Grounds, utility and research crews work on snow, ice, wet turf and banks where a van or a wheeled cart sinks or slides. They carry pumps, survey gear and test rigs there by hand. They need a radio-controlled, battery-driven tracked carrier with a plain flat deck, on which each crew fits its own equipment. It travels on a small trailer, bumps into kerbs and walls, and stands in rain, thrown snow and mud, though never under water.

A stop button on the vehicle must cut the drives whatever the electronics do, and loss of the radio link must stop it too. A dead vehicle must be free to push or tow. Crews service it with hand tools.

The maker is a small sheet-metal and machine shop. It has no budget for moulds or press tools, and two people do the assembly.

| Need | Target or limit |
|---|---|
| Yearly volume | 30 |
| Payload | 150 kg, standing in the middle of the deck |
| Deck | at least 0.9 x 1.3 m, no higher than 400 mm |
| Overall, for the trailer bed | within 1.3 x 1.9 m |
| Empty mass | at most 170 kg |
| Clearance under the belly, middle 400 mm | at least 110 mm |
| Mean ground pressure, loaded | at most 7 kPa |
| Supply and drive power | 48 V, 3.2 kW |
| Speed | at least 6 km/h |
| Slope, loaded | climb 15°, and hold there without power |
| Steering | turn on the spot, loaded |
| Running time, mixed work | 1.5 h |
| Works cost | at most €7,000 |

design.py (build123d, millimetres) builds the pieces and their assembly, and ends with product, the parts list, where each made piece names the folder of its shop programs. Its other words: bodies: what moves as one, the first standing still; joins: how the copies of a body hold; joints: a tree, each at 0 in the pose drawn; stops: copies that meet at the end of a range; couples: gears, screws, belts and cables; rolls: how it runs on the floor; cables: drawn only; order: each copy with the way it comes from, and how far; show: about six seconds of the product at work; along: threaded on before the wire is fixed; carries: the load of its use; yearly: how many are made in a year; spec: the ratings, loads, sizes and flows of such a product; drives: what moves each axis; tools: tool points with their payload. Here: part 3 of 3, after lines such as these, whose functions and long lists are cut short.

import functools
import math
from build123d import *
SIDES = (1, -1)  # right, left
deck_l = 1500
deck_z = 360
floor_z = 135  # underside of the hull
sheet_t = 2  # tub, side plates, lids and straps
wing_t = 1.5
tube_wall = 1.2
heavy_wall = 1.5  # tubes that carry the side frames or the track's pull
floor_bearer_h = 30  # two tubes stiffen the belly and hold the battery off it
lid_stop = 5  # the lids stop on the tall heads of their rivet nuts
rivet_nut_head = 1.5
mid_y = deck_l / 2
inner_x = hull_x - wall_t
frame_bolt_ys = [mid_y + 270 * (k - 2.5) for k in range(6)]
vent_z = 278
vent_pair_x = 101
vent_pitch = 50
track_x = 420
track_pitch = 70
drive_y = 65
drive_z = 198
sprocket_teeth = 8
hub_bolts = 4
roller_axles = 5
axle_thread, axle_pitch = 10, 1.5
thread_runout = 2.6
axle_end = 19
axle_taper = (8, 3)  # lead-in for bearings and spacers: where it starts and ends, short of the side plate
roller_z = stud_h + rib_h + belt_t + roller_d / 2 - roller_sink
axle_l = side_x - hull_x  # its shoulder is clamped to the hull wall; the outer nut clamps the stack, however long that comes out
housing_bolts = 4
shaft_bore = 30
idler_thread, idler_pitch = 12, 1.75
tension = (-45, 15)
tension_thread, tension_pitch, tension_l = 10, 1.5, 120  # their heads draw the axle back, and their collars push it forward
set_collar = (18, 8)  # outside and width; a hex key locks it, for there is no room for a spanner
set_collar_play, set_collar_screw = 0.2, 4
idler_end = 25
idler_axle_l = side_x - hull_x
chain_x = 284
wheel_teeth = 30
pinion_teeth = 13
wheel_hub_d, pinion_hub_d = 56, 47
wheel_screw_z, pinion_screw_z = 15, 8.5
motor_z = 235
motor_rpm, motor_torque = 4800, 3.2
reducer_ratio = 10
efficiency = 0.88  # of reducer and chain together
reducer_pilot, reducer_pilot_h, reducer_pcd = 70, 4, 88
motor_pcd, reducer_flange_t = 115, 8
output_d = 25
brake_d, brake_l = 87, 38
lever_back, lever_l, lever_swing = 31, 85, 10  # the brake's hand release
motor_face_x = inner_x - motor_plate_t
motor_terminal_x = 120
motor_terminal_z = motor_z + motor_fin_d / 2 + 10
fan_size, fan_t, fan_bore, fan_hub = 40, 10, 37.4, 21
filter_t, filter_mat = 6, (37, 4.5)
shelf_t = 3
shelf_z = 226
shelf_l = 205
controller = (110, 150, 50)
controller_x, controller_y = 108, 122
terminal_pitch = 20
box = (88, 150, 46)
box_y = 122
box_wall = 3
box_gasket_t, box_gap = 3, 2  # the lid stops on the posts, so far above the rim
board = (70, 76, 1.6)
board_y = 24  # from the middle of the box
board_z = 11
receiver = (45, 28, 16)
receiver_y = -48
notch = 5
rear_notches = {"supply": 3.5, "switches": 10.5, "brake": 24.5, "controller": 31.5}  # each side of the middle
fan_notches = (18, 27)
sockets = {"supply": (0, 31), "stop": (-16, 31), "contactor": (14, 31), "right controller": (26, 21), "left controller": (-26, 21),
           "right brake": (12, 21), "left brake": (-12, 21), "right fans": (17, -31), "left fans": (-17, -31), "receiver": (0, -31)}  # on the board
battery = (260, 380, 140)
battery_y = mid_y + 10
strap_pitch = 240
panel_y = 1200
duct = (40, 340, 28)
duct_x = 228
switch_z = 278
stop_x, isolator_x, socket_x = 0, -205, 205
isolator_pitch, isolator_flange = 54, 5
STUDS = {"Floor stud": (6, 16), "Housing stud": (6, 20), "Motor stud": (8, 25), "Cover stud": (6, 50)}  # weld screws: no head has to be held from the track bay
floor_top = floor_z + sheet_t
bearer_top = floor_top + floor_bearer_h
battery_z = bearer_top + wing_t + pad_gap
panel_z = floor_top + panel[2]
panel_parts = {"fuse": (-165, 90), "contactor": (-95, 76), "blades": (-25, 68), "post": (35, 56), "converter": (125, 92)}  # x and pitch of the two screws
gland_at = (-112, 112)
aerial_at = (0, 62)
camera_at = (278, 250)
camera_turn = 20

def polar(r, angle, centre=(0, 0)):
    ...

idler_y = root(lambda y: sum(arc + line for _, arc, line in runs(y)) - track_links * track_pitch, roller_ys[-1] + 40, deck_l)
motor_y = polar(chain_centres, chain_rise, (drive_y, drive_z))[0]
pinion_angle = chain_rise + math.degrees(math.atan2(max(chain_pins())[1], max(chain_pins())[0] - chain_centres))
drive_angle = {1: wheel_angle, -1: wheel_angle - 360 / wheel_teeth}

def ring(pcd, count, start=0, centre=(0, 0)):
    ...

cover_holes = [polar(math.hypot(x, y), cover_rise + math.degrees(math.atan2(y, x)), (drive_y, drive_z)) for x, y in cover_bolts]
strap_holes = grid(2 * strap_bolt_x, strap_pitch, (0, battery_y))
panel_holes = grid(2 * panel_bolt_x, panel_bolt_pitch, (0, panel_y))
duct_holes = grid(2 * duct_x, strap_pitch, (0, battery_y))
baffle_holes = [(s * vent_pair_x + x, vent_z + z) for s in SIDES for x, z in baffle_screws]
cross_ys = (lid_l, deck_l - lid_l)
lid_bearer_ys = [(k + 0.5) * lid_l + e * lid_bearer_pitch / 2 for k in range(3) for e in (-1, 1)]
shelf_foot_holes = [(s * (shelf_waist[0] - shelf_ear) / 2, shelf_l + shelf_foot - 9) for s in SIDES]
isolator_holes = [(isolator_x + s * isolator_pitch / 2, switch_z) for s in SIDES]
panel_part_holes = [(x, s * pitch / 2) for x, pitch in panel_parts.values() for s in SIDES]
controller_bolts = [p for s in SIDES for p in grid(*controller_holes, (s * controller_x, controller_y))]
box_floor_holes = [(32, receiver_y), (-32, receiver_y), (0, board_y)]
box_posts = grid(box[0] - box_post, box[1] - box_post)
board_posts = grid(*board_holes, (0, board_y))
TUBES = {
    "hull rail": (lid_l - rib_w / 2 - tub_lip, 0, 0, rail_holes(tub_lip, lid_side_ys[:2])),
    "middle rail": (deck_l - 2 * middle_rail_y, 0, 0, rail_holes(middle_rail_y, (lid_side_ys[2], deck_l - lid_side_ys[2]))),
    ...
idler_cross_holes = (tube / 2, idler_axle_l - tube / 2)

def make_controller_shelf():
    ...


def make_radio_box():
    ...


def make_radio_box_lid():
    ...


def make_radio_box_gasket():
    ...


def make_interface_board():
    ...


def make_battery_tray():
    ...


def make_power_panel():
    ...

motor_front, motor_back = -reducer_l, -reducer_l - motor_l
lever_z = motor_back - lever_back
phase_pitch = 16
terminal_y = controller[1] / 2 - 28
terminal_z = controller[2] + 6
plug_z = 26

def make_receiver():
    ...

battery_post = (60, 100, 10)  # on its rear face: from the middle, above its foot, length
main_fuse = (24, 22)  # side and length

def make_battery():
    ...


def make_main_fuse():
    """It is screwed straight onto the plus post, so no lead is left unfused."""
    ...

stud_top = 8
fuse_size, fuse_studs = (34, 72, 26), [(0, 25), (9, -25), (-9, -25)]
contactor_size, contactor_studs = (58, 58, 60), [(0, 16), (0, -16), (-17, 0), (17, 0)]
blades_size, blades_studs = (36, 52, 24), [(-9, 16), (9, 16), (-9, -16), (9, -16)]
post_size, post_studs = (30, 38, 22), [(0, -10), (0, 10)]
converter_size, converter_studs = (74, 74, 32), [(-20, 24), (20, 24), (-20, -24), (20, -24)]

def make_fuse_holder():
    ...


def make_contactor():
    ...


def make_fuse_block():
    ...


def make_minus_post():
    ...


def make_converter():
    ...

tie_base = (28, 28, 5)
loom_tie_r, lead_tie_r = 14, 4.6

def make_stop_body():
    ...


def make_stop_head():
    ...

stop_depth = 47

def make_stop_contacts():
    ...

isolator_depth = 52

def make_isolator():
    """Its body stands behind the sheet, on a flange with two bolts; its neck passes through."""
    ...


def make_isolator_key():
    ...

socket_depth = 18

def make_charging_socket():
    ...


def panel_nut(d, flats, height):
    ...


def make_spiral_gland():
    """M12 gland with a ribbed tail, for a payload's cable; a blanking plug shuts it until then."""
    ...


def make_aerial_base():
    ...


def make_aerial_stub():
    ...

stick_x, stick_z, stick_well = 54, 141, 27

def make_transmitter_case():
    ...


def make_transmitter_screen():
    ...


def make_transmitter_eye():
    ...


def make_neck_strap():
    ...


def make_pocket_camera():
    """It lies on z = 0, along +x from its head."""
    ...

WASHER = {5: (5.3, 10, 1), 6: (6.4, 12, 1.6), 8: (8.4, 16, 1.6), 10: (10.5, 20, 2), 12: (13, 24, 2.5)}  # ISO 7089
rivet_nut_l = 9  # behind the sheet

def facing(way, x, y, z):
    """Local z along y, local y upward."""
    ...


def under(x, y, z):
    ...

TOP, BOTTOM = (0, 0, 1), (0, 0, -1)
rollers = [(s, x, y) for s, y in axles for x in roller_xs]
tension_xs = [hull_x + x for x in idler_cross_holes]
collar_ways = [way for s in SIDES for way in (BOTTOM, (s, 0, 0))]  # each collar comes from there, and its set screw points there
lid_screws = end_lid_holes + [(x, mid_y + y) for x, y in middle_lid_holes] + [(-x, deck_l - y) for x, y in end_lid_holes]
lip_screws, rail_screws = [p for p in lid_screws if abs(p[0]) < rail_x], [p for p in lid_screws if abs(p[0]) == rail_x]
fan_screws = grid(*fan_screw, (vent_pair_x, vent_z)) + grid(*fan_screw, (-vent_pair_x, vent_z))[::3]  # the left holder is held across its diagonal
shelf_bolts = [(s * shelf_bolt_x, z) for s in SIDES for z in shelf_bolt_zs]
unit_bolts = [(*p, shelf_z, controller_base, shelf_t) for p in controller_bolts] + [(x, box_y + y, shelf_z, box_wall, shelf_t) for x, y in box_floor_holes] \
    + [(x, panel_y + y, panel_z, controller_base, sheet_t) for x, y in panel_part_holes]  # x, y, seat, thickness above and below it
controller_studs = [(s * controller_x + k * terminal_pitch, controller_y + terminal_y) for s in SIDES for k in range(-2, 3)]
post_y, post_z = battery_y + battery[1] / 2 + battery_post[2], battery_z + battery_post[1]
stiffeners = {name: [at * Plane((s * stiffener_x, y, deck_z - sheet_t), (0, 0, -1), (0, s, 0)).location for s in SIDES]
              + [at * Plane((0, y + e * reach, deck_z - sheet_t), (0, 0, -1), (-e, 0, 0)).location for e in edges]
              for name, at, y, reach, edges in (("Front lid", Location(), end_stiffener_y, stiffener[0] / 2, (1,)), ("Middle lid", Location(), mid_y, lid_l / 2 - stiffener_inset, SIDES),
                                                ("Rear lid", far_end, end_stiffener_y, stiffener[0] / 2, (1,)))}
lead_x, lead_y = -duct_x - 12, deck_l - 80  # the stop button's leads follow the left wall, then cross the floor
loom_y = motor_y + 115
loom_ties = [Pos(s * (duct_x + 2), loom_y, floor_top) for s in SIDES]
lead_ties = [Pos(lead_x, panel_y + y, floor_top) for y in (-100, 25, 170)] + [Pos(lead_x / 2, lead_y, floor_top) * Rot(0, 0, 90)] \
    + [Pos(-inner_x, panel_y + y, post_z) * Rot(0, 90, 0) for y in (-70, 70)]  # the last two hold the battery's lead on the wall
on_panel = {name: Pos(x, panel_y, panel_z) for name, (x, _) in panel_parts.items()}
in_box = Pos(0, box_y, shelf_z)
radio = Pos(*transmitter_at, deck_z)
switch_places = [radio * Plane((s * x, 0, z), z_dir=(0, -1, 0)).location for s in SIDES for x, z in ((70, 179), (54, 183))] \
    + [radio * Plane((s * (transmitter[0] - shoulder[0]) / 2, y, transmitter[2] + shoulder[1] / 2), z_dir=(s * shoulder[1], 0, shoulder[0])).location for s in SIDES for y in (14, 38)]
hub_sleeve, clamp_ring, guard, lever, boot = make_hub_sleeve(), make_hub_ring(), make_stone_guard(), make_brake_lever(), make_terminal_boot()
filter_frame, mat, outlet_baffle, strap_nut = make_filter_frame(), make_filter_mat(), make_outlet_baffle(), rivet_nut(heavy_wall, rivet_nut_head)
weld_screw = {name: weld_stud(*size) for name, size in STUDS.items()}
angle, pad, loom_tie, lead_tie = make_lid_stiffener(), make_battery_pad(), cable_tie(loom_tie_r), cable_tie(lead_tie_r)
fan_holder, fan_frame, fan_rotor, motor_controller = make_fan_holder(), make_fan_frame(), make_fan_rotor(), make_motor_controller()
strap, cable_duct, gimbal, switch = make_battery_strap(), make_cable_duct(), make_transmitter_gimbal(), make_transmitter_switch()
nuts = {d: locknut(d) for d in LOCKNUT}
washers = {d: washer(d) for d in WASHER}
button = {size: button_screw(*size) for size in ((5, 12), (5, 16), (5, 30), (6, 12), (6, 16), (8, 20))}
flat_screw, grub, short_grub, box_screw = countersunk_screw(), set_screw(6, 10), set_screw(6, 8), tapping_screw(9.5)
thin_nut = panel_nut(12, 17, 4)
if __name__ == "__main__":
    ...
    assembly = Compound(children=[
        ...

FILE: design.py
        *[facing(1, x, deck_l, z) * button[5, 12] for x, z in baffle_holes],  # Baffle screw
        *[facing(-1, x, deck_l - sheet_t - wing_t, z) * nuts[5] for x, z in baffle_holes],  # Baffle nut
        Location() * make_controller_shelf(),  # Controller shelf-1
        *[facing(-1, x, 0, z) * button[8, 20] for x, z in shelf_bolts],  # Shelf bolt
        *[facing(1, x, sheet_t + shelf_t, z) * nuts[8] for x, z in shelf_bolts],  # Shelf nut
        *[Pos(s * controller_x, controller_y, shelf_z) * motor_controller for s in SIDES],  # Motor controller
        *[Pos(*p, shelf_z + controller[2]) * boot for p in controller_studs],  # Terminal boot
        in_box * make_radio_box(),  # Radio box-1
        in_box * Pos(0, 0, box[2] + box_gap) * make_radio_box_lid(),  # Radio box lid-1
        in_box * Pos(0, 0, box[2] + box_gap - box_gasket_t) * make_radio_box_gasket(),  # Radio box gasket-1
        in_box * Pos(0, board_y, board_z) * make_interface_board(),  # Interface board-1
        in_box * Pos(0, receiver_y, box_wall) * make_receiver(),  # Receiver-1
        *[in_box * Pos(*p, board_z + board[2]) * box_screw for p in board_posts],  # Board screw
        *[in_box * Pos(*p, box[2] + box_gap + sheet_t) * box_screw for p in box_posts],  # Box screw
        *[Pos(x, y, z + above) * button[5, 16] for x, y, z, above, _ in unit_bolts],  # Unit screw
        *[under(x, y, z - below) * nuts[5] for x, y, z, _, below in unit_bolts],  # Unit nut

        Pos(0, battery_y, bearer_top) * make_battery_tray(),  # Battery tray-1
        *[Pos(0, battery_y + e * strap_pitch / 2, bearer_top + wing_t) * pad for e in SIDES],  # Battery pad
        Pos(0, battery_y, battery_z) * make_battery(),  # Battery-1
        facing(1, -battery_post[0], post_y, post_z) * make_main_fuse(),  # Main fuse-1
        *[Pos(0, battery_y + e * strap_pitch / 2, bearer_top + wing_t) * strap for e in SIDES],  # Battery strap
        *[Pos(*p, bearer_top) * strap_nut for p in strap_holes],  # Strap rivet nut
        *[Pos(*p, bearer_top + wing_t + sheet_t) * washers[6] for p in strap_holes],  # Strap washer
        *[Pos(*p, bearer_top + wing_t + sheet_t + WASHER[6][2]) * button[6, 16] for p in strap_holes],  # Strap screw
        *[Pos(*p, floor_z) * weld_screw["Floor stud"] for p in panel_holes],  # Floor stud
        *[Pos(*p, floor_top + sheet_t) * washers[6] for p in panel_holes],  # Stud washer
        *[Pos(*p, floor_top + sheet_t + WASHER[6][2]) * nuts[6] for p in panel_holes],  # Stud nut
        Pos(0, panel_y, floor_top) * make_power_panel(),  # Power panel-1
        on_panel["fuse"] * make_fuse_holder(),  # Fuse holder-1
        on_panel["contactor"] * make_contactor(),  # Contactor-1
        on_panel["blades"] * make_fuse_block(),  # Fuse block-1
        on_panel["post"] * make_minus_post(),  # Minus post-1
        on_panel["converter"] * make_converter(),  # Converter-1
        *[Pos(s * duct_x, battery_y, bearer_top) * cable_duct for s in SIDES],  # Cable duct
        *[Pos(*p, bearer_top + sheet_t) * box_screw for p in duct_holes],  # Duct screw
        *[under(*p, floor_z) * button[5, 12] for p in shelf_foot_holes],  # Floor screw
        *[Pos(*p, floor_top + shelf_t) * nuts[5] for p in shelf_foot_holes],  # Floor nut
        *[p * loom_tie for p in loom_ties],  # Loom tie
        *[p * lead_tie for p in lead_ties],  # Lead tie
        facing(1, stop_x, deck_l, switch_z) * make_stop_body(),  # Stop button body-1
        facing(1, stop_x, deck_l, switch_z) * make_stop_head(),  # Stop button head-1
        facing(-1, stop_x, deck_l - sheet_t, switch_z) * panel_nut(22, 27, 6),  # Stop button nut-1
        facing(1, stop_x, deck_l, switch_z) * make_stop_contacts(),  # Stop button contacts-1
        facing(1, isolator_x, deck_l, switch_z) * make_isolator(),  # Isolator-1
        facing(1, isolator_x, deck_l, switch_z) * make_isolator_key(),  # Isolator key-1
        *[facing(1, x, deck_l, z) * button[6, 16] for x, z in isolator_holes],  # Isolator bolt
        *[facing(-1, x, deck_l - sheet_t - isolator_flange, z) * nuts[6] for x, z in isolator_holes],  # Isolator nut
        facing(1, socket_x, deck_l, switch_z) * make_charging_socket(),  # Charging socket-1
        facing(-1, socket_x, deck_l - sheet_t, switch_z) * panel_nut(20, 24, 4),  # Charging socket nut-1

        Pos(*gland_at, deck_z) * make_spiral_gland(),  # Spiral gland-1
        under(*gland_at, deck_z - sheet_t) * thin_nut,  # Gland nut-1
        Pos(*aerial_at, deck_z) * make_aerial_base(),  # Aerial base-1
        Pos(*aerial_at, deck_z) * make_aerial_stub(),  # Aerial stub-1
        under(*aerial_at, deck_z - sheet_t) * thin_nut,  # Aerial nut-1
        radio * make_transmitter_case(),  # Transmitter case-1
        radio * make_transmitter_screen(),  # Transmitter screen-1
        radio * make_transmitter_eye(),  # Transmitter eye-1
        *[radio * facing(-1, s * stick_x, 3, stick_z) * gimbal for s in SIDES],  # Transmitter gimbal
        *[p * switch for p in switch_places],  # Transmitter switch
        radio * make_neck_strap(),  # Neck strap-1
        Pos(*camera_at, deck_z) * Rot(0, 0, camera_turn) * make_pocket_camera(),  # Pocket camera-1
    ])


# ---------------------------------------------------------------- the product

def copies(name, count, first=1):
    return [f"{name}-{k}" for k in range(first, first + count)]


def share(name, k, count=1):
    """The k-th run of count copies, from 0: a side's, a wheel's or an axle's share."""
    return copies(name, count, k * count + 1)


def one(name, k=0):
    return f"{name}-{k + 1}"


def made(name, material, finish):
    return {name: {"folder": name.lower().replace(" ", "_"), "material": material, "finish": finish}}


def standard(bought, *names):
    return {name: {"bought": bought, "finish": "steel" if "BEARING" in bought else "zinc steel"} for name in names}


def part(bought, material, finish, grams, **more):
    return {"bought": bought, "material": material, "finish": finish, "grams": grams, **more}


def thread(male, d, pitch, start, end):
    return {"male": male, "d": d, "pitch": pitch, "from": list(start), "to": list(end)}


def axle_threads(d, pitch, length, end, outer_shoulder):
    return [thread(True, d, pitch, (0, 0, -end), (0, 0, -thread_runout)), thread(True, d, pitch, (0, 0, length + end), (0, 0, outer_shoulder + thread_runout))]


def put(names, way=None, travel=60):
    return {"put": names, **({"from": list(way), "travel": travel} if way else {})}


def inside(names, *moves):
    """For what comes into the hull from above, with these last moves before its place."""
    return {"put": names, "path": [*map(list, moves), [0, 0, 280]]}


def radially(angle):
    return 0, *polar(1, angle)


def cable(d, finish, *corners):
    """Straight runs between the corners, joined by bends of a good three diameters' radius."""
    points = [Vector(c) for c in corners]
    ways = [(b - a).normalized() for a, b in zip(points, points[1:])]
    through = [(points[0], ways[0])]
    for p, a, b in zip(points[1:], ways, ways[1:]):
        back = 3.2 * d * math.tan(math.radians(a.get_angle(b)) / 2)
        through += [(p - a * back, a), (p + b * back, b)]
    through.append((points[-1], ways[-1]))
    return {"d": d, "finish": finish, "through": [["frame", [round(v, 1) for v in p], [round(v, 3) for v in way]] for p, way in through]}


STEEL, ALUMINIUM, BLACK = "mild steel S235", "aluminium 5052-H32", "gloss black paint"
TRACK = "studded snowmobile track 220 wide, 48 pitches of 70, one clipped window row"
CHAIN = "roller chain 10B-1, endless, 56 links with a connecting link, its clip outward"
MOTOR = "brushless motor 48 V 1600 W, 4800 rpm, 3.2 N m, with Hall sensors and spring-applied brake 5 N m, 12 V 11 W, with latching hand release"
REDUCER = "planetary gearbox 10:1, 40 N m, 80 N m peak, with keyed input hub and output lip seal"
SHAFT_BEARING = "self-aligning ball bearing 2205-2RS, 25 x 52 x 18"
FILTER = "fan filter 40 x 40 x 6 with a washable open-cell mat, 30 ppi"
FAN = "axial fan 40 x 40 x 10, 12 V 1 W, 11 m3/h"
STOP = "emergency stop button 22 mm, 40 mm head, twist release, 2 NC, 10 A"
ISOLATOR = "battery isolator switch 48 V 200 A with key"
SOCKET = "capped circular charging socket M20, 2 pins, 10 A"
AERIAL = "low-profile aerial 2.4 GHz on a 52 mm disc, M12 stud"
GLAND = "cable gland M12 with spiral tail"
RADIO = "two-stick radio transmitter 2.4 GHz, 16 channels, with its own battery"

pieces = {}
for name in ("Hull tub", "Hull wall", "Wing", "Side plate", "Rib gusset", "Chain cover", *[name.capitalize() for name in TUBES]):
    pieces |= made(name, STEEL, BLACK)
for name in ("Front lid", "Middle lid", "Rear lid", "Controller shelf"):
    pieces |= made(name, ALUMINIUM, BLACK)
for name in ("Motor plate", "Battery tray", "Battery strap", "Power panel", "Slot cover", "Radio box lid", "Hub ring", "Outlet baffle"):
    pieces |= made(name, ALUMINIUM, "aluminium")
for name in ("Inner spacer", "Middle spacer", "Outer spacer", "Bearing spacer", "Drive hub", "Idler hub", "Bearing housing", "Hub sleeve", "Stone guard", "Cover spacer"):
    pieces |= made(name, "aluminium 6061-T6", "aluminium")
for name in ("Roller axle", "Idler axle"):
    pieces |= made(name, "alloy steel 42CrMo4", "zinc steel")  # tempered bar, as sold
for name in ("End gasket", "Middle gasket", "Motor gasket", "Battery pad", "Radio box gasket"):
    pieces |= made(name, "foam", "black foam")  # drawn at their free thickness
for name in ("Fan holder", "Radio box"):
    pieces |= made(name, "PETG", "black plastic")
pieces |= made("Drive shaft", "steel C45", "zinc steel") | made("Track sprocket", "HDPE", "#f0762c plastic") | made("Roller", "PA6", "black plastic")
pieces |= made("Lid stiffener", "aluminium 6063-T6", "aluminium") | made("Lid bearer", "aluminium 6061-T6", "aluminium") | made("Interface board", "FR4", "green plastic")
pieces["Roller axle"]["threads"] = axle_threads(axle_thread, axle_pitch, axle_l, axle_end, axle_l - axle_taper[1])
pieces["Idler axle"]["threads"] = axle_threads(idler_thread, idler_pitch, idler_axle_l, idler_end, idler_axle_l) \
    + [thread(False, tension_thread, tension_pitch, (10, 0, z), (-10, 0, z)) for z in idler_cross_holes]
for side in ("Right", "Left"):
    pieces[f"{side} track belt"] = part(TRACK, "rubber NR", "#4a4a4c rubber", 9200)
    pieces[f"{side} track clips"] = part(TRACK, "steel", "zinc steel", 1400)
    pieces[f"{side} track studs"] = part(TRACK, "steel", "zinc steel", 550)
pieces |= {
    "Chain": part(CHAIN, "steel", "steel", 845),
    "Chain wheel": part("sprocket 10B-1, 30 teeth, with lightening holes, bore 30, keyway 8", "steel C45", "blackened steel", 1230, threads=[thread(False, 6, 1, (wheel_hub_d / 2, 0, wheel_screw_z), (shaft_bore / 2, 0, wheel_screw_z))]),
    "Pinion": part("sprocket 10B-1, 13 teeth, hub on both sides, bore 25, keyway 8", "steel C45", "blackened steel", 360,
                   threads=[thread(False, 6, 1, (pinion_hub_d / 2, 0, pinion_screw_z), (output_d / 2, 0, pinion_screw_z))]),
    "Shaft bearing inner ring": part(SHAFT_BEARING, "steel", "steel", 55),
    "Shaft bearing outer ring": part(SHAFT_BEARING, "steel", "steel", 105),
    "Reducer case": part(REDUCER, "aluminium", "aluminium", 900, threads=[thread(False, 6, 1, (*p, 0), (*p, -14)) for p in ring(reducer_pcd, 4)]),
    "Reducer input": part(REDUCER, "steel", "steel", 110),
    "Reducer output": part(REDUCER, "steel", "steel", 800),
    "Motor housing": part(MOTOR, "aluminium", "aluminium", 950, threads=[thread(False, 6, 1, (*p, motor_front), (*p, motor_front - 9)) for p in ring(motor_pcd, 4, 45)]),
    "Motor stator": part(MOTOR, "steel", "copper", 1600),
    "Motor rotor": part(MOTOR, "steel", "grey steel", 800),
    "Motor brake": part(MOTOR, "steel", "zinc steel", 800),
    "Brake lever": part(MOTOR, "steel", "zinc steel", 55),
    "Filter frame": part(FILTER, "PA6", "black plastic", 2),
    "Filter mat": part(FILTER, "foam", "black foam", 0.2),
    "Terminal boot": part("terminal boot for a 12 mm post and a 10 mm2 lead", "rubber", "black rubber", 1.2),
    "Fan frame": part(FAN, "PBT-GF30", "black plastic", 10),
    "Fan rotor": part(FAN, "PBT-GF30", "black plastic", 7),
    "Motor controller": part("brushless motor controller 48 V, 40 A, 80 A peak phase current, battery current limited to 50 A, Hall inputs, regenerative", "aluminium", "aluminium", 800),
    "Receiver": part("radio receiver 2.4 GHz, 8 channels, 5 V, with failsafe", "ABS", "dark grey plastic", 15),
    "Battery": part("lithium-ion battery pack 48 V 40 Ah, 100 A peak, with protection board (BMS) and thermistor", "ABS", "#2a5caa plastic", 12000,
                    threads=[thread(False, 8, 1.25, *[(-battery_post[0], battery[1] / 2 + y, battery_post[1]) for y in (battery_post[2], 0)])]),
    "Main fuse": part("battery terminal fuse 100 A 58 V, M8", "PA6", "red plastic", 45, threads=[thread(True, 8, 1.25, (0, 0, 1 - battery_post[2]), (0, 0, 0))]),
    "Fuse holder": part("covered fuse holder, 2 ways, with fuses 60 A 58 V", "PA6", "dark grey plastic", 110),
    "Contactor": part("contactor 48 V 150 A, coil 12 V 6 W, with precharge resistor", "PA6", "black plastic", 380),
    "Fuse block": part("blade fuse block 58 V, 2 ways, with fuses 3 A and 15 A", "PA6", "dark grey plastic", 60),
    "Minus post": part("insulated terminal post, 2 studs, 150 A", "PA6", "black plastic", 70),
    "Converter": part("DC-DC converter 48 V to 12 V, 60 W, common minus, current-limited", "aluminium", "aluminium", 280),
    "Cable duct": part("PVC cable duct 40 x 28, 340 long", "PVC", "grey plastic", 97),
    "Loom tie": part("cable tie 4.8 mm on a self-adhesive base 28 x 28", "PA6", "black plastic", 4),
    "Lead tie": part("short cable tie 4.8 mm on a self-adhesive base 28 x 28", "PA6", "black plastic", 3),
    **{name: part(f"weld screw M{d} x {length} with ring projection, mild steel, unplated", "mild steel S235", BLACK, grams, threads=[thread(True, d, pitch, (0, 0, length), (0, 0, 1.5))])
       for (name, (d, length)), pitch, grams in zip(STUDS.items(), (1, 1, 1.25, 1), (5, 6, 14, 12))},
    "Stop button body": part(STOP, "PA6", "black plastic", 14, threads=[thread(True, 22, 1.5, (0, 0, -13), (0, 0, -0.5))]),
    "Stop button head": part(STOP, "PA6", "red plastic", 14),
    "Stop button nut": part(STOP, "PA6", "grey plastic", 4, threads=[thread(False, 22, 1.5, (0, 0, 0), (0, 0, 6))]),
    "Stop button contacts": part(STOP, "PA6", "grey plastic", 28),
    "Isolator": part(ISOLATOR, "PA6", "black plastic", 140),
    "Isolator key": part(ISOLATOR, "PA6", "red plastic", 8),
    "Charging socket": part(SOCKET, "zinc", "chrome", 30, threads=[thread(True, 20, 1, (0, 0, -11), (0, 0, -0.5))]),
    "Charging socket nut": part(SOCKET, "zinc", "chrome", 5, threads=[thread(False, 20, 1, (0, 0, 0), (0, 0, 4))]),
    "Spiral gland": part(GLAND, "PA6", "black plastic", 8, threads=[thread(True, 12, 1.5, (0, 0, -9), (0, 0, -0.5))]),
    "Gland nut": part(GLAND, "PA6", "black plastic", 1, threads=[thread(False, 12, 1.5, (0, 0, 0), (0, 0, 4))]),
    "Aerial base": part(AERIAL, "stainless steel 304", "stainless steel", 45, threads=[thread(True, 12, 1, (0, 0, -10), (0, 0, -0.5))]),
    "Aerial stub": part(AERIAL, "brass", "brass", 5),
    "Aerial nut": part(AERIAL, "brass", "brass", 4, threads=[thread(False, 12, 1, (0, 0, 0), (0, 0, 4))]),
    "Transmitter case": part(RADIO, "ABS", "#45474d plastic", 700),
    "Transmitter screen": part(RADIO, "glass", "#7fc4e0 plastic", 35),
    "Transmitter eye": part(RADIO, "aluminium", "chrome", 10),
    "Transmitter gimbal": part(RADIO, "aluminium", "#77787c plastic", 45),
    "Transmitter switch": part(RADIO, "brass", "chrome", 4),
    "Neck strap": part("neck strap, webbing 25 mm, with snap hook", "fabric", "black fabric", 35),
    "Pocket camera": part("pocket gimbal camera with its own battery", "ABS", "#45474d plastic", 150, prop=True),
    **{f"{name} rivet nut": part(f"blind rivet nut M6, flat head {head} high, sheet 0.5-3, steel", "zinc steel", "zinc steel", grams, set=True,
                                 threads=[thread(False, 6, 1, (0, 0, -grip), (0, 0, -grip - rivet_nut_l))])
       for name, grip, head, grams in (("Lip", sheet_t, lid_stop, 6), ("Rail", tube_wall, lid_stop, 6), ("Frame", tube_wall, rivet_nut_head, 4.3),
                                       ("Strap", heavy_wall, rivet_nut_head, 4.3))},
    "Circlip": part("external circlip DIN471 20 x 1.2", "spring steel", "blackened steel", 1.3, flexible=True),
    "Tension collar": part("compact set collar 10 x 18 x 8, tapped M4", "steel", "zinc steel", 10,
                           threads=[thread(False, set_collar_screw, 0.7, (set_collar[0] / 2, 0, 0), (tension_thread / 2, 0, 0))]),
    "Motor key": part("parallel key DIN6885 A 5 x 5 x 20, steel C45", "steel C45", "steel", 3.7),
    "Hub key": part("parallel key DIN6885 A 8 x 7 x 50, steel C45", "steel C45", "steel", 21),
    "Chain wheel key": part("parallel key DIN6885 A 8 x 7 x 32, steel C45", "steel C45", "steel", 13),
    "Pinion key": part("parallel key DIN6885 A 8 x 7 x 25, steel C45", "steel C45", "steel", 10),
}

# Every nut on a bolt, stud or axle is a locknut. Screws in tapped holes and rivet nuts, set screws too, go in with a threadlocker that also seals.
for bought, *names in (
        ("BEARING 6202", "Roller bearing inner ring", "Roller bearing outer ring"), ("BEARING 6204", "Idler bearing inner ring", "Idler bearing outer ring"),
        ("ISO7380 M5x12", "Floor screw", "Baffle screw"), ("ISO7380 M5x16", "Unit screw"), ("ISO7380 M5x30", "Fan screw"), ("ISO7380 M6x12", "Frame bolt"),
        ("ISO7380 M6x16", "Lid screw", "Motor screw", "Isolator bolt", "Strap screw"), ("ISO7380 M8x20", "Shelf bolt"),
        ("ISO4017 M8x50", "Hub bolt"), ("ISO4017 M10x120", "Tension screw"), ("ISO10642 M6x16", "Reducer screw"),
        ("ISO4026 M6x10", "Hub set screw", "Chain wheel set screw"), ("ISO4026 M6x8", "Pinion set screw"), ("ISO4026 M4x4", "Collar set screw"),
        ("TAPPING 2.9x9.5", "Board screw", "Box screw", "Duct screw"),
        ("ISO7040 M5", "Fan nut", "Unit nut", "Floor nut", "Baffle nut"), ("ISO7040 M6", "Housing nut", "Stud nut", "Isolator nut", "Cover nut"), ("ISO7040 M8", "Hub nut", "Motor nut", "Shelf nut"),
        ("ISO7040 M10", "Axle nut"), ("ISO7040 M12", "Idler nut"),
        ("ISO7089 M5", "Fan washer"), ("ISO7089 M6", "Lid washer", "Housing washer", "Stud washer", "Strap washer", "Cover washer"), ("ISO7089 M8", "Hub washer", "Motor washer"),
        ("ISO7089 M10", "Tension washer", "Axle washer"), ("ISO7089 M12", "Idler washer")):
    pieces |= standard(bought, *names)

bodies, joints, couples, stops, drives = {"frame": ["Hull tub-1"]}, [], [], [], []
studs = copies("Floor stud", len(panel_holes))
joins = [[c, "Hull tub-1", "weld"] for c in studs]  # projection welds, tight all round
walls, welding, side_frames, running_gear = [put(["Hull tub-1"]), put(studs, BOTTOM)], [], [], []
cross_members = copies("Cross tube", 2) + copies("Floor bearer", 2)
joins += [[c, "Hull tub-1", "weld"] for c in copies("Floor bearer", 2)] + [[c, "Bumper-1", "weld"] for c in copies("Bumper arm", 2)]
X = (1, 0, 0)
gearing = reducer_ratio * wheel_teeth / pinion_teeth
# 65 N m and 130 at peak pull 730 and 1460 N a track; a turn on the spot with full payload asks 840 N at a ground friction of 0.7, and 1150 at 1
rated_torque = round(motor_torque * gearing * efficiency)
peak_torque = 2 * rated_torque
drive_speed = 6 * motor_rpm / gearing  # degrees a second, 7 km/h


def hinge(name, on, members, at, axis=X):
    bodies[name] = members
    joints.append({"name": name, "type": "hinge", "on": on, "moves": name, "at": list(at), "axis": list(axis)})


def sprocket_steps(hub, k, out, into):
    return [put([one("Track sprocket", k)]), put(share("Hub sleeve", k, hub_bolts), out), put([hub], into, 90), put([one("Hub ring", k)], out),
            put(share("Hub washer", k, hub_bolts), out), put(share("Hub bolt", k, hub_bolts), out, 80), put(share("Hub nut", k, hub_bolts), into)]


def rail_at(k, y):
    """The length of the rim on side k that runs past y."""
    return one("Middle rail", k) if cross_ys[0] < y < cross_ys[1] else one("Hull rail", 2 * k + (y > mid_y))


def bearing(name, k):
    return [one(f"{name} bearing inner ring", k), one(f"{name} bearing outer ring", k)]


for k, (s, side) in enumerate(zip(SIDES, ("right", "left"))):
    out, into = (s, 0, 0), (-s, 0, 0)
    belt, *studs_and_clips = [f"{side.capitalize()} track {name}-1" for name in ("belt", "clips", "studs")]
    wall_copy, plate_copy, wing_copy, wing_rail_copy = (one(name, k) for name in ("Hull wall", "Side plate", "Wing", "Wing rail"))
    wing_tubes = share("Wing end tube", k, 2) + share("Wing rib", k, 2)
    frame_tubes = [one("Top rail", k), one("Idler post", k), one("Brace", 2 * k), one("Bottom rail", k), one("Brace", 2 * k + 1), one("Drive post", k)]
    sprocket_parts = lambda n: [one("Track sprocket", n), one("Hub ring", n)] + [c for name in ("Hub sleeve", "Hub washer", "Hub bolt", "Hub nut") for c in share(name, n, hub_bolts)]
    end_rails, seats, gussets = share("Hull rail", k, 2), share("Lid seat", k, len(lid_bearer_ys)), share("Rib gusset", k, 4)
    rails, wall_studs, plate_studs = [*end_rails, one("Middle rail", k)], share("Housing stud", 2 * k, housing_bolts) + share("Motor stud", k, 4), share("Housing stud", 2 * k + 1, housing_bolts)

    cover_studs = share("Cover stud", k, len(cover_holes))

    # MIG welds: the tub and the rim that carries the gaskets are welded tight, wings and side plates are stitched to their tubes
    joins += [[wall_copy, c, "weld"] for c in ("Hull tub-1", *rails, *cross_members, *seats, one("Tension lug", k), one("Bumper arm", k), wing_copy, *wing_tubes, *gussets, *wall_studs, *cover_studs)]
    joins += [[rail, c, "weld"] for end, c in zip(end_rails, cross_members) for rail in (end, one("Middle rail", k))] + [["Hull tub-1", c, "weld"] for c in end_rails]
    joins += [[rail_at(k, y), c, "weld"] for c, y in zip(seats, lid_bearer_ys)] + [[one("Wing rib", 2 * k + n // 2), c, "weld"] for n, c in enumerate(gussets)]
    joins += [[wing_rail_copy, c, "weld"] for c in (wing_copy, *wing_tubes)] + [[wing_copy, c, "weld"] for c in wing_tubes]
    joins += [[a, b, "weld"] for a, b in zip(frame_tubes, frame_tubes[1:] + frame_tubes[:1])] + [[plate_copy, c, "weld"] for c in frame_tubes + plate_studs]
    walls += [put([wall_copy], out), put(wall_studs, out), put(cover_studs, into)]
    welding += [put(rails, TOP), put(seats, into), put([one("Tension lug", k), *wing_tubes], out), put(gussets, BOTTOM, 30), put([wing_rail_copy], out)]
    joins += [[c, wing_rail_copy, "crimp"] for c in share("Frame rivet nut", k, len(frame_bolt_ys))]
    running_gear.append(put(share("Frame rivet nut", k, len(frame_bolt_ys)), out))
    side_frames.append({"group": f"{side} side frame", "steps": [
        put(frame_tubes[:1]), *[put([c], into) for c in frame_tubes[1:]], put([plate_copy], out), put(plate_studs, into)]})

    # Motor, reducer, chain and drive shaft
    drive, motor_axis = f"{side} drive", (s * chain_x, motor_y, motor_z)
    hinge(drive, "frame", [one(name, k) for name in ("Drive shaft", "Drive hub", "Hub key", "Hub set screw", "Chain wheel", "Chain wheel key", "Chain wheel set screw")]
          + sprocket_parts(2 * k) + share("Shaft bearing inner ring", k, 2), (s * track_x, drive_y, drive_z))
    hinge(f"{side} pinion", "frame", [one(name, k) for name in ("Reducer output", "Pinion", "Pinion key", "Pinion set screw")], motor_axis)
    hinge(f"{side} rotor", "frame", [one(name, k) for name in ("Motor rotor", "Motor key", "Reducer input")], motor_axis)
    couples += [{"follows": f"{side} pinion", "drive": drive, "between": [one("Pinion", k), one("Chain wheel", k)], "belt": one("Chain", k)},
                {"follows": f"{side} rotor", "drive": f"{side} pinion", "ratio": reducer_ratio, "between": [one("Reducer input", k), one("Reducer output", k)], "unit": True}]
    drives.append({"joint": drive, "by": [one("Motor stator", k), one("Motor rotor", k)], "rated": rated_torque, "peak": peak_torque, "speed": drive_speed, "brake": True})
    joins += [[one("Drive shaft", k), c, "press"] for c in share("Shaft bearing inner ring", k, 2)]
    joins += [[one("Reducer case", k), one("Motor gasket", k), "glue"]]  # self-adhesive
    joins += [[one("Track sprocket", n), c, "press"] for n in (2 * k, 2 * k + 1) for c in share("Hub sleeve", n, hub_bolts)]
    release = f"{side} brake release"
    hinge(release, "frame", [one("Brake lever", k)], (s * (motor_face_x + lever_z), motor_y, motor_z), (0, -s, 0))
    joints[-1] |= {"range": [0, lever_swing], "holds_by": [one("Brake lever", k), one("Motor brake", k)]}
    running_gear += [
        inside([one("Bearing housing", 2 * k)], (-s * 50, 0, 0), (0, 30, 0)),
        *[inside(share(name, 2 * k, housing_bolts), (-s * 50, 0, 0), (0, 30, 0)) for name in ("Housing washer", "Housing nut")],
        {"group": f"{side} gearmotor", "steps": [
            put([one(name, k) for name in ("Motor housing", "Motor stator", "Motor rotor", "Motor brake", "Brake lever")]), put([one("Motor key", k)], TOP, 15),
            put([one(name, k) for name in ("Reducer case", "Reducer input", "Reducer output")], out), put(share("Motor screw", k, 4), out, 130),
            put([one("Motor plate", k)], out, 80), put(share("Reducer screw", k, 4), out), put([one("Motor gasket", k)], out, 80)]},
        inside([f"@{side} gearmotor"], (-s * 70, 0, 0), (0, 35, 0)), put(share("Motor washer", k, 4), into, 25),
        put([one("Pinion key", k)], radially(pinion_angle), 15), put([one("Pinion", k)], out), put([one("Pinion set screw", k)], radially(pinion_angle), 20),
        {"group": f"{side} drive shaft", "steps": [
            put([one("Drive shaft", k)]), put([one("Hub key", k), one("Chain wheel key", k)], radially(drive_angle[s]), 15),
            put([one("Chain wheel", k)], into, 80), put([one("Chain wheel set screw", k)], radially(drive_angle[s]), 40), put(bearing("Shaft", 2 * k), into)]},
        put([f"@{side} drive shaft"], out, 350), {"put": [one("Chain", k)], "in_place": "threaded"},
        put(share("Motor nut", k, 4), into, 25),  # the gearmotor is levered back to 3% of slack, and its nuts are tightened from inside
        put(share("Cover spacer", k, len(cover_holes)), out), put([one("Chain cover", k)], out, 350),
        *[put(share(name, k, len(cover_holes)), out) for name in ("Cover washer", "Cover nut")]]
    # The hub's set screw goes in loose, and is tightened through the open side of the track
    wheels = [{"group": f"{side} drive wheel", "steps": [*sprocket_steps(one("Drive hub", k), 2 * k, out, into), put([one("Hub set screw", k)], radially(drive_angle[s]), 120)]}]

    slide, idler_axle_copy = f"{side} tension", one("Idler axle", k)
    bodies[slide] = [idler_axle_copy, one("Slot cover", k)] + [c for name in ("Idler bearing inner ring", "Circlip", "Idler washer", "Idler nut") for c in share(name, k, 2)]
    joints.append({"name": slide, "type": "slide", "on": "frame", "moves": slide, "at": [s * track_x, idler_y, drive_z], "axis": [0, 1, 0], "range": list(tension),
                   "holds_by": [one("Idler washer", 2 * k + 1), plate_copy]})
    stops += [{"joint": slide, "at": end, "between": [idler_axle_copy, wall_copy]} for end in tension]
    for n, (x, where) in enumerate(zip(tension_xs, ("inner", "outer"))):
        screw = f"{side} {where} tension screw"
        hinge(screw, "frame", [one(name, 2 * k + n) for name in ("Tension screw", "Tension collar", "Collar set screw")], (s * x, deck_l, drive_z), (0, 1, 0))
        couples.append({"follows": screw, "drive": slide, "ratio": -360 / tension_pitch, "between": [one("Tension screw", 2 * k + n), idler_axle_copy]})
    hinge(f"{side} idler", slide, [one("Idler hub", k)] + sprocket_parts(2 * k + 1) + share("Idler bearing outer ring", k, 2), (s * track_x, idler_y, drive_z))
    couples.append({"follows": f"{side} idler", "drive": drive, "between": [one("Track sprocket", 2 * k + 1), one("Track sprocket", 2 * k)], "belt": belt})
    joins += [[one("Idler hub", k), c, "press"] for c in share("Idler bearing outer ring", k, 2)] + [[idler_axle_copy, c, "snap"] for c in share("Circlip", k, 2)]
    wheels += [
        {"group": f"{side} idler wheel", "steps": [*sprocket_steps(one("Idler hub", k), 2 * k + 1, out, into), put(bearing("Idler", 2 * k), into), put(bearing("Idler", 2 * k + 1), out)]},
        {"group": f"{side} idler axle", "steps": [put([idler_axle_copy]), put([one("Circlip", 2 * k)], into, 160), put([f"@{side} idler wheel"], out, 220), put([one("Circlip", 2 * k + 1)], out, 160)]},
        # Both wheels are laid into the loose track on the bench and go on with it, so the track is never lifted over teeth or lugs
        {"group": f"{side} track", "steps": [put([f"@{side} drive wheel", f"@{side} idler axle"]), {"put": [belt, *studs_and_clips], "in_place": "wound"}]},
        put([f"@{side} track"], out, 350), *[inside([c], (-s * 40, 0, 0), (0, -25, 0)) for c in (one("Slot cover", k), one("Idler washer", 2 * k), one("Idler nut", 2 * k))]]

    # Rollers
    mine = range(2 * k * roller_axles, 2 * (k + 1) * roller_axles)
    before_guard, after_guard = copies("Bearing spacer", 2, len(rollers) + 2 * k + 1)
    for n in mine:
        name = f"{side} roller {n - mine[0] + 1}"
        hinge(name, "frame", [one("Roller", n), *share("Roller bearing outer ring", n, 2)], (s * rollers[n][1], rollers[n][2], roller_z))
        couples.append({"follows": name, "drive": drive, "between": [one("Roller", n), one("Track sprocket", 2 * k)], "belt": belt})
        joins += [[one("Roller", n), c, "press"] for c in share("Roller bearing outer ring", n, 2)]
        running_gear.append({"group": f"roller {n + 1}", "steps": [put([one("Roller", n)]), put(bearing("Roller", 2 * n), into, 30), put([one("Bearing spacer", n)], out, 30), put(bearing("Roller", 2 * n + 1), out, 30)]})
    running_gear += [
        put(share("Roller axle", k, roller_axles), out), put(share("Axle washer", 2 * k, roller_axles), into), put(share("Axle nut", 2 * k, roller_axles), into),
        put(share("Inner spacer", k, roller_axles), out, 320), *[put([f"@roller {n + 1}"], out, 260) for n in mine[::2]], put([before_guard], out, 230), *wheels,
        put([one("Stone guard", k), *share("Middle spacer", k, roller_axles - 1)], out, 230), put([after_guard], out, 130), *[put([f"@roller {n + 1}"], out, 130) for n in mine[1::2]],
        put(share("Outer spacer", k, roller_axles), out, 100), put(bearing("Shaft", 2 * k + 1), out),
        put([f"@{side} side frame"], out), put(share("Frame bolt", k, len(frame_bolt_ys)), out, 70),
        put([one("Bearing housing", 2 * k + 1)], out), *[put(share(name, 2 * k + 1, housing_bolts), out) for name in ("Housing washer", "Housing nut")],
        put([*share("Axle washer", 2 * k + 1, roller_axles), one("Idler washer", 2 * k + 1)], out), put([*share("Axle nut", 2 * k + 1, roller_axles), one("Idler nut", 2 * k + 1)], out),
        *[put([one("Tension collar", n)], collar_ways[n], 200) for n in (2 * k, 2 * k + 1)],
        put(share("Tension washer", k, 2), (0, 1, 0)), put(share("Tension screw", k, 2), (0, 1, 0), 140),
        *[put([one("Collar set screw", n)], collar_ways[n], 200) for n in (2 * k, 2 * k + 1)]]

AHEAD, BEHIND = (0, -1, 0), (0, 1, 0)
lip_nuts, rail_nuts = copies("Lip rivet nut", len(lip_screws)), copies("Rail rivet nut", len(rail_screws))
strap_nuts, boots = copies("Strap rivet nut", len(strap_holes)), copies("Terminal boot", len(controller_studs))
joins += [[c, "Hull tub-1", "crimp"] for c in lip_nuts] + [[c, rail_at(x < 0, y), "crimp"] for c, (x, y) in zip(rail_nuts, rail_screws)]
joins += [[c, one("Floor bearer", y < battery_y), "crimp"] for c, (_, y) in zip(strap_nuts, strap_holes)]
joins += [[c, one("Motor controller", x < 0), "press"] for c, (x, _) in zip(boots, controller_studs)]
joins += [[c, rail_at(k, y), "glue"] for c, y in (("End gasket-1", 0), ("End gasket-2", deck_l), ("Middle gasket-1", mid_y)) for k in range(2)]  # self-adhesive
joins += [["Radio box gasket-1", "Radio box lid-1", "glue"]]  # self-adhesive
joins += [[c, "Battery tray-1", "glue"] for c in copies("Battery pad", 2)] + [["Receiver-1", "Radio box-1", "glue"]]  # self-adhesive, foam tape
joins += [["Aerial stub-1", "Aerial base-1", "press"]]  # as sold
ties = copies("Loom tie", len(loom_ties)) + copies("Lead tie", len(lead_ties))
joins += [[c, "Hull tub-1", "glue"] for c in ties[:-2]] + [[c, "Hull wall-2", "glue"] for c in ties[-2:]]
angles = iter(copies("Lid stiffener", sum(map(len, stiffeners.values()))))
lid_angles = {name: [next(angles) for _ in places] + share("Lid bearer", k, 2) for k, (name, places) in enumerate(stiffeners.items())}
joins += [[c, one(name), "glue"] for name, angles in lid_angles.items() for c in angles]  # structural acrylic, on masked metal
joins += [["Transmitter case-1", "Front lid-1", "rests"], ["Neck strap-1", "Front lid-1", "rests"], ["Pocket camera-1", "Wing-1", "rests"]]

# Both switches latch inside
bodies |= {"stop button": ["Stop button head-1"], "isolator key": ["Isolator key-1"]}
joints += [{"name": "stop button", "type": "slide", "on": "frame", "moves": "stop button", "at": [stop_x, deck_l, switch_z], "axis": list(AHEAD), "range": [0, 5],
            "holds_by": ["Stop button head-1", "Stop button body-1"]},
           {"name": "isolator key", "type": "hinge", "on": "frame", "moves": "isolator key", "at": [isolator_x, deck_l, switch_z], "axis": list(BEHIND), "range": [0, 90],
            "holds_by": ["Isolator key-1", "Isolator-1"]}]
on_shelf, on_power_panel = len(controller_bolts) + len(box_floor_holes), len(panel_part_holes)

# Hull and side frames are coated once welded, before rivet nuts and housings go on; the cables are laid before the lids.
order = [
    *walls, put(cross_members, TOP, 260), *welding, put(copies("Wing", 2), TOP), put(copies("Bumper arm", 2), BEHIND), put(["Bumper-1"], BEHIND),
    *side_frames, put(lip_nuts + rail_nuts + strap_nuts, TOP),
    *running_gear,
    *[step for k in range(2) for step in (
        {"group": f"fan pair {k + 1}", "steps": [put([one("Fan holder", k)]), *[put([one(name, n) for name in unit], AHEAD) for n in (2 * k, 2 * k + 1)
                                                                                 for unit in (("Fan frame", "Fan rotor"), ("Filter frame", "Filter mat"))]]},
        inside([f"@fan pair {k + 1}"], (0, 40, 0)))],
    put(copies("Fan screw", len(fan_screws)), AHEAD), *[put(copies(name, len(fan_screws)), BEHIND, 20) for name in ("Fan washer", "Fan nut")],
    {"group": "shelf", "steps": [
        put(["Controller shelf-1"]), put([*copies("Motor controller", 2), "Radio box-1"], TOP), put(copies("Unit screw", on_shelf), TOP), put(copies("Unit nut", on_shelf), BOTTOM),
        put(["Interface board-1", "Receiver-1"], TOP), put(copies("Board screw", 4), TOP)]},
    inside(["@shelf"], (0, 32, 0)), put(copies("Shelf bolt", 4), AHEAD), put(copies("Shelf nut", 4), BEHIND, 25),
    {"group": "power panel", "steps": [
        put(["Power panel-1"]), put(["Fuse holder-1", "Contactor-1", "Fuse block-1", "Minus post-1", "Converter-1"], TOP),
        put(copies("Unit screw", on_power_panel, on_shelf + 1), TOP), put(copies("Unit nut", on_power_panel, on_shelf + 1), BOTTOM)]},
    *[inside([one("Cable duct", k)], (-s * 50, 0, 0)) for k, s in enumerate(SIDES)], put(copies("Duct screw", len(duct_holes)), TOP, 40),
    inside(ties[:1], (-12, 0, 0)), inside(ties[1:], (55, 0, 0)),
    put(copies("Floor screw", len(shelf_foot_holes)), BOTTOM), put(copies("Floor nut", len(shelf_foot_holes)), TOP, 30),
    inside(["@power panel"], (0, 0, 30), (0, 50, 0)), *[put(copies(name, len(panel_holes)), TOP) for name in ("Stud washer", "Stud nut")],
    inside(copies("Outlet baffle", 2), (0, -40, 0)), put(copies("Baffle screw", len(baffle_holes)), BEHIND), put(copies("Baffle nut", len(baffle_holes)), AHEAD, 30),
    put(["Stop button body-1", "Stop button head-1"], BEHIND), put(["Stop button nut-1"], AHEAD), put(["Stop button contacts-1"], AHEAD),
    put(["Isolator-1"], AHEAD), put(copies("Isolator bolt", 2), BEHIND), put(copies("Isolator nut", 2), AHEAD), put(["Isolator key-1"], BEHIND),
    put(["Charging socket-1"], BEHIND), put(["Charging socket nut-1"], AHEAD),
    *[put(names, TOP, 260) for names in (["Battery tray-1"], copies("Battery pad", 2), ["Battery-1"], copies("Battery strap", 2))],
    *[put(copies(name, len(strap_holes)), TOP) for name in ("Strap washer", "Strap screw")], inside(["Main fuse-1"], (0, 80, 0)),
    # Here the cables are laid and plugged in
    put(boots, TOP, 30), {"group": "box lid", "steps": [put(["Radio box lid-1"]), put(["Radio box gasket-1"], BOTTOM)]}, put(["@box lid"], TOP), put(copies("Box screw", 4), TOP),
    put([*copies("End gasket", 2), "Middle gasket-1"], TOP),
    {"group": "front lid", "steps": [put(["Front lid-1"]), put(lid_angles["Front lid"], BOTTOM), put(["Spiral gland-1"], TOP), put(["Aerial base-1", "Aerial stub-1"], TOP),
                                     put(["Gland nut-1", "Aerial nut-1"], BOTTOM)]},
    *[{"group": name.lower(), "steps": [put([one(name)]), put(lid_angles[name], BOTTOM)]} for name in ("Middle lid", "Rear lid")],
    *[put([f"@{name.lower()}"], TOP) for name in lid_angles], *[put(copies(name, len(lid_screws)), TOP) for name in ("Lid washer", "Lid screw")],
    put(["Transmitter case-1", "Transmitter screen-1", "Transmitter eye-1", *copies("Transmitter gimbal", 2), *copies("Transmitter switch", len(switch_places))], TOP),
    {"put": ["Neck strap-1"], "in_place": "threaded"}, put(["Pocket camera-1"], TOP),
]


def travel(right, left, seconds):
    return {"move": {"roll": (right + left) / 2 * sprocket_teeth * track_pitch, "right drive": 360 * right, "left drive": 360 * left}, "seconds": seconds}


# Rails, all:
#   48 V, 100 A peak: battery plus > fuse 100 A on its post > isolator > contactor (16 mm2), then a fuse of 60 A and 10 mm2 to each controller,
#     which draws 50 A at most; minus through the minus post.
#   48 V, 1.5 A: isolator side of the contactor > fuse 3 A > converter, and the lead that senses the battery's voltage.
#   55 V, 10 A: charging socket > fuse 15 A > the pack's protection board.
#   12 V, 5 A: converter > interface board, which feeds the fans, and the board's 5 V regulator.
#   12 V behind the stop button, 2.4 A: contactor coil and both brakes, so the button cuts the drives and lets the brakes close.
#     Its second contact opens the controllers' enable line. Each contact has a flat two-core lead.
#   5 V, 0.1 A: the board's processor and the receiver.
# Each motor: its controller, three 10 mm2 phase leads (40 A, 80 A peak) and a six-core lead for Hall sensors and temperature.
# Each controller: throttle, reverse and enable from the board. Each brake, and the contactor: a transistor on the board, which opens when the link is lost.
# The hull is on no rail. Brake, Hall, controller and receiver cables hold several cores.
# Fans: the board's 12 V. Receiver: the board, and the aerial by coax.
RED, BLUE, YELLOW, GREY, DARK = "red rubber", "blue rubber", "yellow rubber", "grey rubber", "black rubber"
high_z, low_z, thin_z = 325, floor_top + 15, floor_top + 22  # under the lids; power and signal cables in the ducts
phase_sag = 35  # slack in the phase leads for the gearmotor's whole slide
riser_y, duct_end = shelf_l + 27, battery_y + duct[1] / 2
notch_z, box_rear, box_front = shelf_z + box[2] - notch / 2, box_y + box[1] / 2, box_y - box[1] / 2


def stud(name, size, at):
    return panel_parts[name][0] + at[0], panel_y + at[1], panel_z + size[2] + stud_top


def over(point, z):
    return point[0], point[1], z


def from_board(socket, notch_x, way, pin=0, z=notch_z):
    """Up from a socket on the board, and out through a notch of the box's rear (1) or front (-1) wall."""
    x, y = sockets[socket][0] + pin, sockets[socket][1] + box_y + board_y
    return (x, y, shelf_z + board_z + board[2]), (x, y, z), (notch_x, box_y + way * (box[1] / 2 - 10), z)


def along_duct(s, offset, z):
    """Along the floor through the loom tie, then up to the duct on the bearers."""
    return [(s * (duct_x + offset), y, z + rise) for y, rise in ((motor_y + 45 - offset, 0), (loom_y + 25, 0), (loom_y + 110, floor_bearer_h), (duct_end + 60, floor_bearer_h))]


plus, minus, charge_plus, charge_minus = ((x, post_y + y, post_z) for x, y in ((-battery_post[0], main_fuse[1] + stud_top), (battery_post[0], 0), (-6, 0), (6, 0)))
wall_lane = tie_base[2] + lead_tie_r - inner_x
fuse_in, *fuse_outs = (stud("fuse", fuse_size, at) for at in fuse_studs)
main_in, main_out, coil_a, coil_b = (stud("contactor", contactor_size, at) for at in contactor_studs)
small_in, small_out, charge_out, charge_in = (stud("blades", blades_size, at) for at in blades_studs)
post_in, post_out = (stud("post", post_size, at) for at in post_studs)
feed_plus, feed_minus, out_plus, out_minus = (stud("converter", converter_size, at) for at in converter_studs)
isolator_in, isolator_out = ((isolator_x + k * 14, deck_l - isolator_depth, switch_z) for k in (-1, 1))
stop_contacts = [(stop_x + k * 5, deck_l - stop_depth, switch_z) for k in SIDES]
socket_plus, socket_minus = ((socket_x + k * 4, deck_l - socket_depth, switch_z) for k in (-1, 1))
receiver_top = (0, box_y + receiver_y, shelf_z + box_wall + receiver[2])
receiver_socket = from_board("receiver", 0, -1)[0]
ahead_of = lambda p, d: (p[0], p[1] - d, p[2])

cables = [
    cable(9, RED, plus, ahead_of(plus, -45), (wall_lane, panel_y - 120, post_z), (wall_lane, panel_y + 110, post_z), ahead_of(isolator_in, 60), isolator_in),
    cable(9, RED, isolator_out, ahead_of(isolator_out, 50), over(main_in, switch_z), main_in),
    cable(9, RED, main_out, over(main_out, main_out[2] + 31), over(fuse_in, main_out[2] + 31), fuse_in),
    cable(9, DARK, minus, ahead_of(minus, -70), over(post_in, post_z), post_in),
    cable(3, RED, socket_plus, ahead_of(socket_plus, 60), over(charge_in, switch_z + 10), charge_in),
    cable(3, RED, charge_out, over(charge_out, post_z + 8), ahead_of(charge_plus, -60), charge_plus),
    cable(3, DARK, socket_minus, ahead_of(socket_minus, 70), (charge_minus[0], panel_y, switch_z + 20), ahead_of(charge_minus, -60), charge_minus),
    cable(3, RED, main_in, (main_in[0] + 20, main_in[1], main_in[2] + 12), over(small_in, main_in[2] + 12), small_in),
    cable(3, RED, small_out, over(small_out, main_in[2]), (feed_plus[0] - 14, feed_plus[1], main_in[2]), feed_plus),
    cable(3, DARK, post_out, (post_out[0] + 6, post_out[1] + 14, feed_minus[2] + 22), (feed_plus[0], feed_plus[1] + 24, feed_minus[2] + 22), over(feed_minus, feed_minus[2] + 22), feed_minus),
    cable(3, GREY, receiver_socket, over(receiver_socket, notch_z - 6), (0, receiver_top[1] + 9, notch_z - 6), (0, receiver_top[1] + 9, receiver_top[2] - 4)),
    cable(2, DARK, ahead_of(receiver_top, 8), over(ahead_of(receiver_top, 8), notch_z), (0, box_front - 16, notch_z), (0, box_front - 16, high_z - 20),
          (0, box_rear, high_z - 20), (0, box_rear, high_z), (*aerial_at, high_z), (*aerial_at, deck_z - 10)),  # with a loop, so that the lid lifts
]
xh, vh = 2.5, 3.96  # pitch of the plugs' pins
for socket, pin, x, s, offset_x, target, colour in (
        ("supply", -vh, -rear_notches["supply"], 1, -1, out_plus, RED), ("supply", 0, rear_notches["supply"] - xh / 2, 1, 2, out_minus, DARK),
        ("supply", vh, rear_notches["supply"] + xh / 2, 1, 13, feed_plus, YELLOW),
        *[("stop", k * 1.5 * xh, k * xh / 2 - rear_notches["switches"], -1, 12 - 1.5 * k, target, YELLOW) for k, target in zip(SIDES, stop_contacts)],
        *[("contactor", k * vh / 2, k * xh / 2 + rear_notches["switches"], -1, 0.5 - 1.5 * k, target, BLUE) for k, target in zip(SIDES, (coil_b, coil_a))]):
    z, cross_y = target[2] + 20 + offset_x, motor_y - offset_x
    lane, tied_z = s * (duct_x + offset_x), floor_top + tie_base[2] + lead_tie_r
    over_floor = [(lane, panel_y - 130, tied_z), *[(at, lead_y + lead_x - lane, height) for at, height in ((lane, tied_z), (target[0], tied_z), (target[0], target[2]))]]
    last = over_floor if socket == "stop" else [(lane, target[1] - 20, z), over(target, z)]
    run_z = thin_z + (3 if socket == "contactor" else 0)
    cables.append(cable(2.4, colour, *from_board(socket, x, 1, pin), (x, riser_y, notch_z), (x, riser_y, run_z), (x, cross_y, run_z), *along_duct(s, offset_x, run_z), *last, target))
for s, side in zip(SIDES, ("right", "left")):
    terminals = [(s * controller_x + k * terminal_pitch, controller_y + terminal_y, shelf_z + terminal_z) for k in range(-2, 3)]
    phases = [(s * (motor_terminal_x + (k - 1.5) * phase_pitch), motor_y, motor_terminal_z) for k in range(4)]
    for start, end, colour, offset_x in ((fuse_outs[s < 0], terminals[0], RED, -6 * s), (post_out, terminals[4], DARK, 6 * s)):
        z = main_out[2] + 34 + s * offset_x
        cables.append(cable(7, colour, start, (start[0] + (25 * s if colour == DARK else 0), start[1], z), (s * (duct_x + offset_x), panel_y - 100, z), *along_duct(s, offset_x, low_z)[::-1],
                            (end[0], riser_y + 60, low_z), (end[0], riser_y, low_z), (end[0], riser_y, high_z - 6), over(end, high_z - 6), end))
    for start, end, colour in zip(terminals[1:4][::s], phases, (YELLOW, BLUE, "green rubber")):
        cables.append(cable(7, colour, start, over(start, high_z + 10), (start[0], motor_y - 90, end[2] - phase_sag), ahead_of(end, 40), end))
    hall, signal = ((s * (controller_x + dx), controller_y + controller[1] / 2 - 7, shelf_z + plug_z) for dx in (30, -25))
    coil = (s * (motor_face_x + motor_back - brake_l / 2), motor_y, motor_z + brake_d / 2 + 6)
    control_x, brake_x = s * rear_notches["controller"], s * rear_notches["brake"]
    cables += [
        cable(4, GREY, hall, ahead_of(hall, -55), over(ahead_of(hall, -55), motor_terminal_z), phases[3]),
        cable(3, GREY, *from_board(f"{side} controller", control_x, 1), (control_x, box_rear + 30, notch_z), (signal[0], box_rear + 30, signal[2]), signal),
        cable(3, GREY, *from_board(f"{side} brake", brake_x, 1), (brake_x, motor_y - 70, notch_z), (brake_x, motor_y - 45, coil[2] + 20), over(coil, coil[2] + 20), coil)]
    for k, (notch_x, fan_x) in enumerate(zip(fan_notches, (vent_pair_x - vent_pitch / 2, vent_pair_x + vent_pitch / 2))):
        for e, colour in zip(SIDES, (DARK, RED)):
            x, y, z = s * notch_x + e * xh / 2, box_front - 8 - 4 * k - e * s, high_z + 3 * k
            fan = (s * fan_x + e * xh / 2, sheet_t + filter_t + fan_t / 2 + e * s, vent_z + fan_size / 2)
            cables.append(cable(1.2, colour, *from_board(f"{side} fans", x, -1, e * xh / 2, notch_z + e * 0.7), (x, y, notch_z + e * 0.7), (x, y, z + e * s), over(fan, z + e * s), fan))

product = {
    "name": "Radio-controlled tracked platform",
    "yearly": 30,
    "pieces": pieces, "bodies": bodies, "joins": joins, "joints": joints, "couples": couples, "stops": stops, "drives": drives,
    "rolls": {"along": [0, -1, 0], "wheels": []},
    "tools": [{"on": "Middle lid-1", "at": [0, mid_y, deck_z], "payload_kg": 150}],
    "carries": [{"on": ["Wing-1", "Wing-2", "Front lid-1", "Middle lid-1", "Rear lid-1"], "newtons": 1500}],
    "cables": cables,
    "order": order,
    "show": [travel(2, 2, 2), travel(3, 1, 1.5), travel(1, 3, 1.5), travel(0, 0, 2)],
    "spec": {"grams": 156000, "volts": 48, "watts": 3200,
             "loads": [{"joint": "right drive", "newton_metres": peak_torque}, {"on": "Middle lid-1", "newtons": 1500, "way": list(BOTTOM), "at": [0, mid_y, deck_z]}]},
}
